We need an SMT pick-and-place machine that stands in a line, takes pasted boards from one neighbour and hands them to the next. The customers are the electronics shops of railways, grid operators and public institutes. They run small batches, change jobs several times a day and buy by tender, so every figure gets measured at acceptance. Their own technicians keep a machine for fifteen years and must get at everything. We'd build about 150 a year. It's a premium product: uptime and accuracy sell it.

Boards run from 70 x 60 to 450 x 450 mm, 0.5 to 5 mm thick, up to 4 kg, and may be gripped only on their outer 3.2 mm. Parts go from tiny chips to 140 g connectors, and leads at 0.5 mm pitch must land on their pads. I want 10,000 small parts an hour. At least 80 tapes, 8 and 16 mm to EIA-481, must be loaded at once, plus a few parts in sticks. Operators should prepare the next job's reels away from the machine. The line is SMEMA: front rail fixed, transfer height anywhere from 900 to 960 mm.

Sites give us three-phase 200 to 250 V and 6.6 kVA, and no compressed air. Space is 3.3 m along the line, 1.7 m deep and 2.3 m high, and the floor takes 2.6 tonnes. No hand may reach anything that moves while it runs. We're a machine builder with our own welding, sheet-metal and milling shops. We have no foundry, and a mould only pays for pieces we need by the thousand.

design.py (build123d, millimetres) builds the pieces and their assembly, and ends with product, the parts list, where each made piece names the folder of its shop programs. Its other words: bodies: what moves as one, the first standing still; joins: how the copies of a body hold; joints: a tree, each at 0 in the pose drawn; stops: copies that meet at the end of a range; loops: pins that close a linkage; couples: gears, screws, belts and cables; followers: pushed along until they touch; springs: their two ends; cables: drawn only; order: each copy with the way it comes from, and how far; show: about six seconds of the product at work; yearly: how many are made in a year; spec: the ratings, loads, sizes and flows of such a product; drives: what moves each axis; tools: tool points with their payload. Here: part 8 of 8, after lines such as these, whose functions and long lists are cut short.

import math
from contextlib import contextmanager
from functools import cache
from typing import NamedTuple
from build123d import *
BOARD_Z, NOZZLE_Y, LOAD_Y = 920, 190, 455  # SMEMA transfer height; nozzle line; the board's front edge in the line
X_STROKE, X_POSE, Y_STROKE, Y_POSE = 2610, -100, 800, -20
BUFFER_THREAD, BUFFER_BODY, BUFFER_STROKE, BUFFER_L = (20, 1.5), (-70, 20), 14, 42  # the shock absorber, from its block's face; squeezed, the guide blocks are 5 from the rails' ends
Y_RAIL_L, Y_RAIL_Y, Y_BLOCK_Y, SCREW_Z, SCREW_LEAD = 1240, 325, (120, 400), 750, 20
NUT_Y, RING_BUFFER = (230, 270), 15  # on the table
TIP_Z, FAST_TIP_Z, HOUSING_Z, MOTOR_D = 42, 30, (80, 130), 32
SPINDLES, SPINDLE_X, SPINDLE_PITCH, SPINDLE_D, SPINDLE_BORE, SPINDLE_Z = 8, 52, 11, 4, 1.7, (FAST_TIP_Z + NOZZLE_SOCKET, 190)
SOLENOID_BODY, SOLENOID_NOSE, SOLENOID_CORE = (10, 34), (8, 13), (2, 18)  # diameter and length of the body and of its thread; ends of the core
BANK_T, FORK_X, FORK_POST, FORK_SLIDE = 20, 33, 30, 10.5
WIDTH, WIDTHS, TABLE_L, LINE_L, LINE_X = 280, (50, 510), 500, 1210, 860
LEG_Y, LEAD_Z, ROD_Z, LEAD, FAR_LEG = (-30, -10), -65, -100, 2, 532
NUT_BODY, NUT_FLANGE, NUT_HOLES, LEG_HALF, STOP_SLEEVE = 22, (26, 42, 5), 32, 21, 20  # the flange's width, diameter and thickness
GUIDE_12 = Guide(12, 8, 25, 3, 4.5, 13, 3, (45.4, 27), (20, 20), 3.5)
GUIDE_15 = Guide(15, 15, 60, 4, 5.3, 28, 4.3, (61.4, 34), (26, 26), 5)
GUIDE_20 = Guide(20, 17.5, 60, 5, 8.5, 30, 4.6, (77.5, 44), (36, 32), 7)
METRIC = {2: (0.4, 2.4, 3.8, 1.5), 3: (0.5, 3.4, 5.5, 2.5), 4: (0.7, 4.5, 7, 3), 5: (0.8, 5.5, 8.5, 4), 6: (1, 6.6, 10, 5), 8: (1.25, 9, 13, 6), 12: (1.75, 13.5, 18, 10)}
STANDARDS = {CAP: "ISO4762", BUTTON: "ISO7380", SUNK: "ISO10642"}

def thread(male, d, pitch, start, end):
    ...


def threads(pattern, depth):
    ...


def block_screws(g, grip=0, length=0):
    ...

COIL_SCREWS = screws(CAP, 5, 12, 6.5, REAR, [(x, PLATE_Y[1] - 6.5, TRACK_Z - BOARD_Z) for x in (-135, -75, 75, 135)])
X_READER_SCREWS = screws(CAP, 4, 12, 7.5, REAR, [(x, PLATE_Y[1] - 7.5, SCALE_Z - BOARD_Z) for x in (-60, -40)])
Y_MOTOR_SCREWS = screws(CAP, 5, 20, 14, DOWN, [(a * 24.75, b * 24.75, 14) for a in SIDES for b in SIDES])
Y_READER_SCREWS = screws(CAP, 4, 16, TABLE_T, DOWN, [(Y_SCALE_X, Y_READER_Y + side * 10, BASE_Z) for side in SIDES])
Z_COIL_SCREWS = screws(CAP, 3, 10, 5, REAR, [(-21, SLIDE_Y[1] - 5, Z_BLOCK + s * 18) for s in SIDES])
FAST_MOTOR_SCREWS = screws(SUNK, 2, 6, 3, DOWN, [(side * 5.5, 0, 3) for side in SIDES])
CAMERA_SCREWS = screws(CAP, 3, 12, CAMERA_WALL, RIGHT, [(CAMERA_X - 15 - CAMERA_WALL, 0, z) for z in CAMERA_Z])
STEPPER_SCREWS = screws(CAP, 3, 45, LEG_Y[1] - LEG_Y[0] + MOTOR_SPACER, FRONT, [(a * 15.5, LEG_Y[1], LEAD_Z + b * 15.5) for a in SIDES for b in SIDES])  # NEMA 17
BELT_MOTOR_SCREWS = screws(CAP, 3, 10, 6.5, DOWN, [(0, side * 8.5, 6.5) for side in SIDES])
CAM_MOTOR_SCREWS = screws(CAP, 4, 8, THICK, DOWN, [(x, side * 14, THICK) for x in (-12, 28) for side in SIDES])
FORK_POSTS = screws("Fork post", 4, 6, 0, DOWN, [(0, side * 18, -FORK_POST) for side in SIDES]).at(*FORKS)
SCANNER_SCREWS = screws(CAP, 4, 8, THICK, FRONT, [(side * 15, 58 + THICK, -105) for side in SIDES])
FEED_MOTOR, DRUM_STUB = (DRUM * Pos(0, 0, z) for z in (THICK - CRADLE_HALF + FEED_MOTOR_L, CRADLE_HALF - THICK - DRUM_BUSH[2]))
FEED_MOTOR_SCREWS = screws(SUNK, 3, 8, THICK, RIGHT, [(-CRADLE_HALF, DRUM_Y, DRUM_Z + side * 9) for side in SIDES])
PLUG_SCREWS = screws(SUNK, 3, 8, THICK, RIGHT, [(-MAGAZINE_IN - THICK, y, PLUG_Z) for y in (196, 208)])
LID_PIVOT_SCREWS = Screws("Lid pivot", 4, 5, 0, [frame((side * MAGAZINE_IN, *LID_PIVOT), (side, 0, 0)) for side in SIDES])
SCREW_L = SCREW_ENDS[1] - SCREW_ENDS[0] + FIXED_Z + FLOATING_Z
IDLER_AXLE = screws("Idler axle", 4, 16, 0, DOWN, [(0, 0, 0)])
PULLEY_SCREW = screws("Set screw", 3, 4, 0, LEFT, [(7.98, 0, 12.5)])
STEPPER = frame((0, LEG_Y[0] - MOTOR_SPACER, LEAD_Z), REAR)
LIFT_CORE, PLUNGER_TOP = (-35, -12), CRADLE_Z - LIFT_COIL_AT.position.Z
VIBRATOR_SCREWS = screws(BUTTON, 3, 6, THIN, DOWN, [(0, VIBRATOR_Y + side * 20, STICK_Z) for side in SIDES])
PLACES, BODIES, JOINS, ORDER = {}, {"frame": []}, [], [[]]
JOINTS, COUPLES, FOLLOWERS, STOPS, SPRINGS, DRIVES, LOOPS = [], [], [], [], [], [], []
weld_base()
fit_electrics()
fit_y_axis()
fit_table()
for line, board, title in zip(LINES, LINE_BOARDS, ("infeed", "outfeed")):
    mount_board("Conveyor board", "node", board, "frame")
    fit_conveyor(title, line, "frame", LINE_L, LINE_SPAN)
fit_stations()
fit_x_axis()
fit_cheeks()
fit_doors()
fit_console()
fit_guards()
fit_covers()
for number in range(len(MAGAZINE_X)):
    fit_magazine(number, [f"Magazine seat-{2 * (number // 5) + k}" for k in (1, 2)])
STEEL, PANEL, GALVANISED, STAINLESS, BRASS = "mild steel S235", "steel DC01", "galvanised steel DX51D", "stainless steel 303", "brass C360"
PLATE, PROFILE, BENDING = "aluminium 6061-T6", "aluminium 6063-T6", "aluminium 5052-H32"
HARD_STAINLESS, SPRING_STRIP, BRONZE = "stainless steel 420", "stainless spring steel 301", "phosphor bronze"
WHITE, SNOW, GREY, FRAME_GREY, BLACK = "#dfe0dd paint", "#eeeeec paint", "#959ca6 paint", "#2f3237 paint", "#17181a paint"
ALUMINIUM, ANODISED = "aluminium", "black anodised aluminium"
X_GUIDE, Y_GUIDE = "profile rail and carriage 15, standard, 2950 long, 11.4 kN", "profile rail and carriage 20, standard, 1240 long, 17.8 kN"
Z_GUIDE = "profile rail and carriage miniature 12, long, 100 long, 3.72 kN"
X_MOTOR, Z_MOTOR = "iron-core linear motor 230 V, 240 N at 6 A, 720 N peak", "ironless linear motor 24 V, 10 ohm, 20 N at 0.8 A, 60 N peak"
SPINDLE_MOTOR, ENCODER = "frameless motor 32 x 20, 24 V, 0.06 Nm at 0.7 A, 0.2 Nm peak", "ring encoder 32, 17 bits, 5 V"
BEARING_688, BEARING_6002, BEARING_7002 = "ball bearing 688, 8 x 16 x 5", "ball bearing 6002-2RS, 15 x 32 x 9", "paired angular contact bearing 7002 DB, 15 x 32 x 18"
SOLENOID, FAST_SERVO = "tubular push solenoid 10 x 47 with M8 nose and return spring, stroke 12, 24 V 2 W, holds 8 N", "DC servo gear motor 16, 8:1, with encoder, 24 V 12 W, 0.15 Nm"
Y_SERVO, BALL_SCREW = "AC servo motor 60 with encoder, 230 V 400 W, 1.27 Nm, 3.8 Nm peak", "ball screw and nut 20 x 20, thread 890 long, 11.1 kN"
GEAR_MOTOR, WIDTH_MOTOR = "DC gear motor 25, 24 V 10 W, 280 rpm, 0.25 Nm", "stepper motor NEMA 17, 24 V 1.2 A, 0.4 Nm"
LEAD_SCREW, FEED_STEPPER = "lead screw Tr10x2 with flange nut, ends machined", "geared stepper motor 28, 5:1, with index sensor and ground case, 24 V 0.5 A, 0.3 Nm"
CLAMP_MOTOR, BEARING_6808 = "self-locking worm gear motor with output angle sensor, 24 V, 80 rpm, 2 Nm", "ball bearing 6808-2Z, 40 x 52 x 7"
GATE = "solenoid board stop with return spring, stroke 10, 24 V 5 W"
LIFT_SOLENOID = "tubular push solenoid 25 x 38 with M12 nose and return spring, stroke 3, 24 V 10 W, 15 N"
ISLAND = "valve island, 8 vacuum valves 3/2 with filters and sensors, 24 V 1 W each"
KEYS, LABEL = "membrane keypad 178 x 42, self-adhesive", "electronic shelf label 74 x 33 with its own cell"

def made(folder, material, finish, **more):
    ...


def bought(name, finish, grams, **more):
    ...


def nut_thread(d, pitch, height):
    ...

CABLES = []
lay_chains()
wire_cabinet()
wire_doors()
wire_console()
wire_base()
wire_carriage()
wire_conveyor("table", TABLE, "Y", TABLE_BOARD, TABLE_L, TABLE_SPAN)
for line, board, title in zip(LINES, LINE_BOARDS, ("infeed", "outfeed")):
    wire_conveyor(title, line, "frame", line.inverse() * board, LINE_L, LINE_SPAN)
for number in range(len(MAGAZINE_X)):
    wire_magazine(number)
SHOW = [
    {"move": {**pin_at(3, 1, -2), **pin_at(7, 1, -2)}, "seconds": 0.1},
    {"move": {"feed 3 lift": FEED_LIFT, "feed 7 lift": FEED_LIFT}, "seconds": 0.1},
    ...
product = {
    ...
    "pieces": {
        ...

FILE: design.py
        "X block": bought(X_GUIDE, "ground steel", 180, material="bearing steel", threads=threads(block_screws(GUIDE_15), GUIDE_15.deep)),
        "Y rail": bought(Y_GUIDE, "ground steel", 2740, material="bearing steel"),
        "Y block": bought(Y_GUIDE, "ground steel", 300, material="bearing steel", threads=threads(block_screws(GUIDE_20), GUIDE_20.deep)),
        "Y scale": bought("optical tape scale, 20 um pitch, self-adhesive, 850 long", "bright steel", 40, material="stainless steel"),
        "Y reader": bought("optical read head 1 um with home mark and limits, 5 V", "black plastic", 35, material="aluminium", threads=threads(Y_READER_SCREWS, 7)),
        "Z rail": bought(Z_GUIDE, "ground steel", 65, material="bearing steel"),
        "Z block": bought(Z_GUIDE, "ground steel", 54, material="bearing steel", threads=threads(block_screws(GUIDE_12), GUIDE_12.deep)),
        "Magnet plate": bought(X_MOTOR, "#2a2e33 paint", 1000, material="steel"),
        "X coil": bought(X_MOTOR, "black plastic", 1500, material="steel", threads=threads(COIL_SCREWS, 7)),
        "X scale": bought("optical tape scale, 20 um pitch, self-adhesive, 2950 long", "bright steel", 200, material="stainless steel"),
        "X reader": bought("optical read head 0.5 um with home mark and limits, 5 V", "black plastic", 35, material="aluminium", threads=threads(X_READER_SCREWS, 6)),
        "X buffer": bought("hydraulic shock absorber M20x1.5, stroke 14, 65 J", "blackened steel", 180, material="steel", threads=[thread(True, *BUFFER_THREAD, *[(0, 0, z) for z in BUFFER_BODY])]),
        "Buffer nut": bought("thin hexagon nut M20x1.5, 24 across", "blackened steel", 9, material="steel", threads=nut_thread(*BUFFER_THREAD, 6)),
        "X chain end": bought("end bracket for an energy chain 92 x 17, R75", "black plastic", 22, material="PA6"),
        "Y chain end": bought("end bracket for an energy chain 20 x 11, R28", "black plastic", 8, material="PA6"),
        "Carriage plate": made("carriage_plate", PLATE, ANODISED),
        "Z slide": made("z_slide", PLATE, ANODISED),
        "Spindle housing": made("spindle_housing", PLATE, ANODISED),
        "Spindle cap": made("spindle_cap", PLATE, ANODISED),
        "Spindle block": made("spindle_block", PLATE, ANODISED),
        "Gear deck": made("gear_deck", PLATE, ANODISED),
        "Gear cover": made("gear_cover", PLATE, ANODISED),
        "Selector bar": made("selector_bar", PLATE, ANODISED),
        "Lead post": made("lead_post", BENDING, ALUMINIUM),
        "Light housing": made("light_housing", PLATE, ANODISED),
        "Tool bank": made("tool_bank", PLATE, ANODISED),
        "Chain bracket": made("chain_bracket", BENDING, ANODISED),
        "Camera bracket": made("camera_bracket", PLATE, ANODISED),
        "Striker pin": {"bought": "ISO2338 12x32"},
        "Striker": made("striker", STEEL, "blackened steel"),
        "Stop pin": {"bought": "ISO2338 6x28"},
        "Short spring pin": bought("grooved pin with neck DIN 1469, 4 x 16", "bright steel", 1.5, material="steel"),
        "Long spring pin": bought("grooved pin with neck DIN 1469, 4 x 40", "bright steel", 3.9, material="steel"),
        "Z magnet way": bought(Z_MOTOR, "bright steel", 400, material="steel"),
        "Z coil": bought(Z_MOTOR, "black plastic", 45, material="copper", threads=threads(Z_COIL_SCREWS, 6)),
        "Z reader": bought("optical read head 1 um, 5 V", "black plastic", 8, material="aluminium"),
        "Z scale": bought("optical tape scale, self-adhesive, 63 long", "bright steel", 2, material="stainless steel"),
        "Z spring": made("z_spring", "spring steel", "bright steel"),
        "Fast Z spring": made("fast_z_spring", "spring steel", "bright steel"),
        "Spindle spring": made("spindle_spring", "spring steel", "bright steel"),
        "Precision spindle": made("precision_spindle", STAINLESS, "bright steel"),
        "Fast spindle": made("fast_spindle", HARD_STAINLESS, "ground steel"),
        "Nozzle": made("nozzle", STAINLESS, "bright steel"),
        "Nozzle pin": bought("coiled spring pin ISO 8750, 1 x 8", "bright steel", 0.04, material="spring steel"),
        "Nozzle spring": made("nozzle_spring", "spring steel", "bright steel"),
        "Nozzle holder": made("nozzle_holder", BRASS, "brass"),
        "Fine nozzle": made("fine_nozzle", STAINLESS, "bright steel"),
        "Medium nozzle": made("medium_nozzle", STAINLESS, "bright steel"),
        "Large nozzle": made("large_nozzle", STAINLESS, "bright steel"),
        "Nozzle fork": made("nozzle_fork", "stainless steel 304", "bright steel"),
        "Clamp strip": made("clamp_strip", "stainless steel 304", "bright steel"),
        "Nozzle seal": {"bought": "ORING 2.8x0.7"},
        "Port seal": {"bought": "ORING 3x1"},
        "Spindle plug": bought("rubber plug 2 x 4, NBR 70 Shore A", "black rubber", 0.02, material="rubber NBR"),
        "Set screw": {"bought": "ISO4026 M3x4"},
        "Rod set screw": {"bought": "ISO4026 M6x12"},
        "Cam screw": {"bought": "ISO4026 M4x6"},
        "Wave washer": bought("wave washer for a 688 bearing, 25 N at 0.5 high", "bright steel", 0.1, material="spring steel"),
        "Drag washer": bought("wave washer 7.2 x 9.6, 3 N at 0.5 high", "bright steel", 0.03, material="spring steel"),
        "Fork post": bought("hexagon standoff M4 x 30, stud 6", "zinc steel", 9, material="steel", threads=[thread(True, 4, 0.7, (0, 0, 0), (0, 0, -FORK_POSTS.length)), thread(False, 4, 0.7, (0, 0, FORK_POST), (0, 0, FORK_POST - 8))]),
        "Clamp motor": bought(CLAMP_MOTOR, "bright steel", 400, material="steel", threads=threads(CAM_MOTOR_SCREWS, 7)),
        "Clamp motor shaft": bought(CLAMP_MOTOR, "bright steel", 11, material="steel"),
        "Roller outer ring": bought(BEARING_6808, "bright steel", 18, material="bearing steel"),
        "Roller inner ring": bought(BEARING_6808, "bright steel", 15, material="bearing steel"),
        "Cam coupling": bought("jaw coupling 20 x 25 with clamp hubs, bores 8, 3 Nm", ALUMINIUM, 17, material="aluminium"),
        "Cam shaft bush": bought("flanged sintered bush 8 x 12 x 8", "bronze", 5, material="sintered bronze"),
        "Strip screw": bought("shoulder screw 6 x 5.4, M4", "bright steel", 3, material="steel", threads=[thread(True, 4, 0.7, (0, 0, 0), (0, 0, -7))]),
        "Spindle bearing outer ring": bought(BEARING_688, "bright steel", 2.2, material="bearing steel"),
        "Spindle bearing inner ring": bought(BEARING_688, "bright steel", 1.4, material="bearing steel"),
        "Spindle stator": bought(SPINDLE_MOTOR, "copper", 62, material="steel"),
        "Spindle rotor": bought(SPINDLE_MOTOR, "bright steel", 18, material="steel"),
        "Encoder head": bought(ENCODER, "black plastic", 8, material="PBT-GF30"),
        "Encoder ring": bought(ENCODER, "bright steel", 6, material="aluminium"),
        "Vacuum fitting": bought("push-in fitting M5 for 4 mm hose", "brass", 4, material="brass", threads=[thread(True, 5, 0.8, (0, 0, 0), (0, 0, -4))]),
        "Spindle bush": made("spindle_bush", BRONZE, "bronze"),
        "Spindle gear": made("spindle_gear", BRASS, "brass"),
        "Spindle pinion": made("spindle_pinion", BRASS, "brass"),
        "Spindle collar": made("spindle_collar", BRASS, "brass"),
        "Spindle button": made("spindle_button", BRASS, "brass"),
        "Selector coil": bought(SOLENOID, "bright steel", 16, material="steel", threads=[thread(True, SOLENOID_NOSE[0], METRIC[SOLENOID_NOSE[0]][0], (0, 0, 0), (0, 0, -SOLENOID_NOSE[1]))]),
        "Selector plunger": bought(SOLENOID, "bright steel", 4.5, material="steel"),
        "Spindle motor": bought(FAST_SERVO, "bright steel", 55, material="steel", threads=threads(FAST_MOTOR_SCREWS, 4)),
        "Spindle motor shaft": bought(FAST_SERVO, "bright steel", 0.8, material="steel"),
        "Valve island": bought(ISLAND, "black plastic", 190, material="PBT-GF30"),

        "Island valve": bought(ISLAND, "#1f7fc8 plastic", 10, material="PBT-GF30"),
        "Valve plug rail": bought(ISLAND, "#8a9092 plastic", 25, material="PBT-GF30"),
        "Valve filter": bought(ISLAND, "chrome", 2, material="brass"),
        "Vacuum sensors": bought(ISLAND, "#17402f plastic", 8, material="FR4"),
        "Single valve": bought("vacuum valve 3/2 with sensor, 24 V 1 W", "#1f6fae plastic", 25, material="PBT-GF30"),
        "Fiducial camera": bought("GigE fiducial camera with lens and ring light, powered over Ethernet, 5 W", "black plastic", 190, material="aluminium", threads=threads(CAMERA_SCREWS, 6)),
        "Station stand": made("station_stand", PANEL, BLACK),
        "Cam bracket": made("cam_bracket", PANEL, BLACK),
        "Shaft bracket": made("shaft_bracket", PANEL, BLACK),
        "Scanner": bought("4K line-scan camera with lens, 80 mm field, 24 V 6 W", "black plastic", 520, material="aluminium", threads=threads(SCANNER_SCREWS, 8)),
        "Reject bin": made("reject_bin", "PA12", "black plastic"),
        "Bearing pedestal": made("bearing_pedestal", PLATE, ALUMINIUM),
        "Motor mount": made("motor_mount", PLATE, ALUMINIUM),
        "Nut block": made("nut_block", PLATE, ALUMINIUM),
        "Table plate": made("table_plate", PLATE, ALUMINIUM),
        "Magazine seat": made("magazine_seat", PLATE, ALUMINIUM),
        "Drive pulley": bought("timing pulley GT2, 32 teeth, for a 3 mm belt, press-fit bore 4", ALUMINIUM, 4, material="aluminium"),
        "Fixed leg": made("fixed_leg", PLATE, ANODISED),
        "Sliding leg": made("sliding_leg", PLATE, ANODISED),
        "Width stop": made("width_stop", PLATE, ANODISED),
        "Motor spacer": made("motor_spacer", PLATE, ANODISED),
        "Bearing retainer": made("bearing_retainer", STEEL, "zinc steel"),
        "Lift plate": made("lift_plate", STEEL, "zinc steel"),
        "Y motor": bought(Y_SERVO, "#26272a paint", 1300, material="aluminium", threads=threads(Y_MOTOR_SCREWS, 8)),
        "Y motor shaft": bought(Y_SERVO, "bright steel", 52, material="steel"),
        "Ball screw": bought(BALL_SCREW, "bright steel", 2250, material="bearing steel", threads=[thread(True, 20, SCREW_LEAD, (0, 0, 0), (0, 0, SCREW_L)), thread(True, 15, 1, (0, 0, -40), (0, 0, -28))]),
        "Ball nut": bought(BALL_SCREW, "grey steel", 380, material="bearing steel", threads=[thread(False, 20, SCREW_LEAD, (0, NUT_Y[1] - 37, SCREW_Z - BOARD_Z), (0, NUT_Y[1] + 10, SCREW_Z - BOARD_Z))]),
        "Y buffer": bought("polyurethane ring buffer 24 x 50 x 15", "#d9a520 rubber", 26, material="rubber"),
        "Floating bearing outer ring": bought(BEARING_6002, "bright steel", 18, material="bearing steel"),
        "Floating bearing inner ring": bought(BEARING_6002, "bright steel", 13, material="bearing steel"),
        "Bearing circlip": bought("shaft circlip DIN 471 15 x 1, groove 14.3 x 1.1", "blackened steel", 0.7, material="spring steel", flexible=True),
        "Fixed bearing outer ring": bought(BEARING_7002, "bright steel", 36, material="bearing steel"),
        "Fixed bearing inner ring": bought(BEARING_7002, "bright steel", 25, material="bearing steel"),
        "Bearing spacer": bought("spacer sleeve 15 x 21 x 10", "bright steel", 13, material="steel"),
        "Bearing locknut": bought("bearing locknut M15x1", "bright steel", 20, material="steel", threads=nut_thread(15, 1, 8)),
        "Coupling": bought("bellows coupling 32 x 40 with clamp hubs, bores 12 and 14, 5 Nm", ALUMINIUM, 60, material="aluminium"),
        "Lift bush": bought("sintered bush 12 x 16 x 10", "bronze", 6, material="sintered bronze"),
        "Clamp cam": made("clamp_cam", PLATE, ALUMINIUM),
        "Strip spacer": made("strip_spacer", "acetal (POM)", "white plastic"),
        "Stick nest": made("stick_nest", "acetal (POM)", "white plastic"),
        "Idler pulley": made("idler_pulley", "acetal (POM)", "white plastic"),
        "Lift post": made("lift_post", "stainless steel 303", "bright steel"),
        "Cam shaft": made("cam_shaft", "stainless steel 303", "bright steel"),
        "Support pin": made("support_pin", PLATE, ALUMINIUM),
        "Feeder axle": made("feeder_axle", PLATE, ALUMINIUM),
        "Magazine rod": made("magazine_rod", PLATE, ALUMINIUM),
        "Magazine bar": made("magazine_bar", PLATE, ALUMINIUM),
        "Spring bar": made("spring_bar", PLATE, ALUMINIUM),
        "Magnet": {"bought": "MAGNET 10x3"},
        "Work board": bought("circuit board 360 x 280, being placed", "#14602e plastic", 320, material="FR4", prop=True),
        "Table rail": made("table_rail", PROFILE, ALUMINIUM),
        "Line rail": made("line_rail", PROFILE, ANODISED),
        "Idler axle": bought("shoulder screw 6 x 5.4, M4 x 16", "bright steel", 4, material="steel", threads=[thread(True, 4, 0.7, (0, 0, 0), (0, 0, -IDLER_AXLE.length))]),
        "Table belt": bought("antistatic nylon-faced timing belt GT2 x 3, 1008 long", "#1e7a52 rubber", 4, material="rubber"),
        "Table link belt": bought("timing belt GT2 x 6, table length", "black rubber", 7, material="rubber"),
        "Line belt": bought("antistatic nylon-faced timing belt GT2 x 3, 2428 long", "#1e7a52 rubber", 9, material="rubber"),
        "Line link belt": bought("timing belt GT2 x 6, line length", "black rubber", 13, material="rubber"),
        "Gear motor": bought(GEAR_MOTOR, "bright steel", 85, material="steel", threads=threads(BELT_MOTOR_SCREWS, 4.5)),
        "Gear motor shaft": bought(GEAR_MOTOR, "bright steel", 2.3, material="steel"),
        "Board sensor": bought("photoelectric sensor with background suppression at 55 mm, 24 V", "black plastic", 12, material="ABS"),
        "Width sensor": bought("flat inductive home sensor, factor 1, 3 mm on aluminium, PNP, 24 V", "black plastic", 6, material="ABS"),
        "Board stop": bought(GATE, "blackened steel", 60, material="steel"),
        "Board stop blade": bought(GATE, "bright steel", 5, material="steel"),
        "Lead screw": bought(LEAD_SCREW, "bright steel", 290, material="steel", threads=[thread(True, 10, LEAD, (0, 0, LEG_Y[1] + 2), (0, 0, FAR_LEG - LEG_Y[1] - 2))]),
        "Lead nut": bought(LEAD_SCREW, "bronze", 90, material="bronze", threads=[thread(False, 10, LEAD, (0, LEG_Y[0], LEAD_Z), (0, LEG_Y[1] + NUT_FLANGE[2], LEAD_Z))]),
        "Link pulley": bought("timing pulley GT2, 32 teeth, bore 8", ALUMINIUM, 10, material="aluminium", threads=threads(PULLEY_SCREW, 4)),
        "Ball bush": bought("linear ball bush 12 x 21 x 30", "bright steel", 42, material="bearing steel"),
        "Bush circlip": bought("shaft circlip DIN 471 21 x 1.2, groove 20 x 1.3", "blackened steel", 1.4, material="spring steel", flexible=True),
        "Guide rod": bought("hardened and ground shaft 12 f7 x 592", "ground steel", 525, material="bearing steel"),
        "Lead screw bush": bought("flanged sintered bush 8 x 12 x 8", "bronze", 5, material="sintered bronze"),
        "Width motor": bought(WIDTH_MOTOR, "#26272a paint", 260, material="steel", threads=threads(STEPPER_SCREWS.at(STEPPER.inverse()), 6)),
        "Width motor shaft": bought(WIDTH_MOTOR, "bright steel", 4.6, material="steel"),
        "Width coupling": bought("beam coupling 19 x 25 with clamp hubs, bores 5 and 8, 1.5 Nm", ALUMINIUM, 15, material="aluminium"),
        "Backplane": bought("blind-mate socket strip with floating contacts, 5 x 4 poles, 24 V 3 A", "black plastic", 190, material="PBT-GF30"),
        "Magazine plug": bought("blind-mate plug, 4 poles, 24 V 3 A", "black plastic", 15, material="PBT-GF30", threads=threads(PLUG_SCREWS, 6)),
        "Left magazine side": made("left_magazine_side", BENDING, SNOW),
        "Right magazine side": made("right_magazine_side", BENDING, SNOW),
        "Left lidded side": made("left_lidded_side", BENDING, SNOW),
        "Right lidded side": made("right_lidded_side", BENDING, SNOW),
        "Magazine front": made("magazine_front", BENDING, SNOW),
        "Slotted magazine front": made("slotted_magazine_front", BENDING, SNOW),
        "Small reel bin": made("small_reel_bin", BENDING, SNOW),
        "Bin divider": made("bin_divider", "stainless steel 304", "bright steel"),
        "Large reel bin": made("large_reel_bin", BENDING, SNOW),
        "Stick lid": made("stick_lid", BENDING, SNOW),
        "Lid collar": made("lid_collar", BENDING, "#7f8a8c paint"),
        "Lid frame": made("lid_frame", BENDING, BLACK),
        "Lid grip": made("lid_grip", "acetal (POM)", "white plastic"),
        "Stick tray": made("stick_tray", BENDING, ALUMINIUM),
        "Stick plate": made("stick_plate", BENDING, ALUMINIUM),
        "Front plate block": made("front_plate_block", PLATE, ALUMINIUM),
        "Rear plate block": made("rear_plate_block", PLATE, ALUMINIUM),
        "Stick bracket": made("stick_bracket", BENDING, BLACK),
        "Bracket cap": made("bracket_cap", BENDING, ALUMINIUM),
        "Stick deck": made("stick_deck", BENDING, BLACK),
        "Deck bar": made("deck_bar", PLATE, ALUMINIUM),
        "Throw leaf": made("throw_leaf", SPRING_STRIP, "bright steel", flexible=True),
        "Lid window": made("lid_window", "acrylic", "#5a6462 clear"),
        "Keypad": bought(KEYS, "#c9d6d2 plastic", 14, material="PET"),
        "Release key": bought(KEYS, "#1c2688 plastic", 1, material="PET"),
        "Label": bought(LABEL, "white plastic", 22, material="ABS"),
        "Label display": bought(LABEL, "#9aa5a8 plastic", 3, material="glass"),
        "White small reel": bought("reel 180 with 8 mm tape", "#e9e8e2 plastic", 130, material="PS", prop=True),
        "Navy small reel": bought("reel 180 with 8 mm tape", "#171a78 plastic", 130, material="PS", prop=True),
        "Black small reel": bought("reel 180 with 8 mm tape, in the rear row", "#151517 plastic", 130, material="PS", prop=True),
        "Looped small reel": bought("reel 180 with 8 mm tape, slack", "#f1f0ea plastic", 130, material="PS", prop=True),
        "White large reel": bought("reel 330 with 16 mm tape", "#e9e8e2 plastic", 220, material="PS", prop=True),
        "Navy large reel": bought("reel 330 with 16 mm tape", "#171a78 plastic", 220, material="PS", prop=True),
        "Blue large reel": bought("reel 330 with 16 mm tape", "#0c5596 plastic", 220, material="PS", prop=True),
        "Black large reel": bought("reel 330 with 16 mm tape", "#151517 plastic", 220, material="PS", prop=True),
        "Embossed tape": bought("reel 330 with 16 mm tape", "#151517 plastic", 430, material="PS", prop=True),
        "Narrow feeder": made("narrow_feeder", "ABS", "black plastic", set=True),
        "Wide feeder": made("wide_feeder", "ABS", "black plastic", set=True),
        "Narrow plough": made("narrow_plough", HARD_STAINLESS, "bright steel"),
        "Wide plough": made("wide_plough", HARD_STAINLESS, "bright steel"),
        "Pin drum": made("pin_drum", PLATE, ANODISED),
        "Feed pin": made("feed_pin", HARD_STAINLESS, "bright steel"),
        "Drum stub": made("drum_stub", STAINLESS, "bright steel"),
        "Drum cradle": made("drum_cradle", BENDING, ALUMINIUM),
        "Lift bar": made("lift_bar", PLATE, ALUMINIUM),
        "Narrow tape spring": made("narrow_tape_spring", "spring steel", "bright steel", flexible=True),
        "Wide tape spring": made("wide_tape_spring", "spring steel", "bright steel", flexible=True),
        "Feed motor": bought(FEED_STEPPER, "bright steel", 210, material="steel", threads=threads(FEED_MOTOR_SCREWS.at(FEED_MOTOR.inverse()), 6)),
        "Feed motor shaft": bought(FEED_STEPPER, "bright steel", 12, material="steel"),
        "Drum bush": bought("sintered bush 28 x 32 x 10", "bronze", 12, material="sintered bronze"),
        "Cradle bush": bought("sintered bush 8 x 11 x 20", "bronze", 6, material="sintered bronze"),
        "Cradle post": bought("hardened and ground shaft 8 f7 x 44, one end tapped M4", "ground steel", 16, material="bearing steel", threads=nut_thread(4, 0.7, 9)),
        "Lift coil": bought(LIFT_SOLENOID, "bright steel", 110, material="steel", threads=[thread(True, 12, 1.75, (0, 0, 0), (0, 0, 18))]),
        "Lift plunger": bought(LIFT_SOLENOID, "bright steel", 33, material="steel", threads=[thread(False, 4, 0.7, (0, 0, PLUNGER_TOP), (0, 0, PLUNGER_TOP - 9))]),
        "Stick": bought("component stick 16 x 6", "#d8dcdc plastic", 30, material="PVC", prop=True),
        "Vibrator": bought("electromagnetic vibrator 24 V 5 W", "black plastic", 180, material="steel", threads=threads(VIBRATOR_SCREWS, 6)),
        "Lid pivot": bought("shoulder screw 6 x 5.4, M4 x 5", "bright steel", 3, material="steel", threads=[thread(True, 4, 0.7, (0, 0, 0), (0, 0, -LID_PIVOT_SCREWS.length))]),
        **{name: {"bought": name.replace(kind, standard)} for name in PLACES for kind, standard in STANDARDS.items() if name.startswith(kind)},
    },
    "bodies": BODIES,
    "joins": JOINS,
    "joints": JOINTS,
    "stops": STOPS,
    "couples": COUPLES,
    "followers": FOLLOWERS,
    "springs": SPRINGS,
    "loops": LOOPS,
    "drives": DRIVES,
    "tools": [
        {"on": "Nozzle-1", "at": [X_POSE, NOZZLE_Y, BOARD_Z + TIP_Z], "payload_kg": 0.14},
        {"on": "Nozzle-2", "at": [X_POSE + SPINDLE_X, NOZZLE_Y, BOARD_Z + FAST_TIP_Z], "payload_kg": 0.005},
        {"on": "Lift plate-1", "at": [0, Y_POSE + WIDTH / 2, BOARD_Z], "payload_kg": 4},
    ],
    "cables": CABLES,
    "order": ORDER[0],
    "show": SHOW,
    "spec": {
        "grams": 2280000,
        "size": [2960, 1525, 2060],
        "volts": 230,
        "watts": 6600,
        "flows": [{"of": "air", "bar": 0.8, "in": [X_POSE, NOZZLE_Y, BOARD_Z + TIP_Z + 1], "out": [X_POSE, NOZZLE_Y, BOARD_Z + HOUSING_Z[1] + 18], "bore": 0.7}],
    },
}
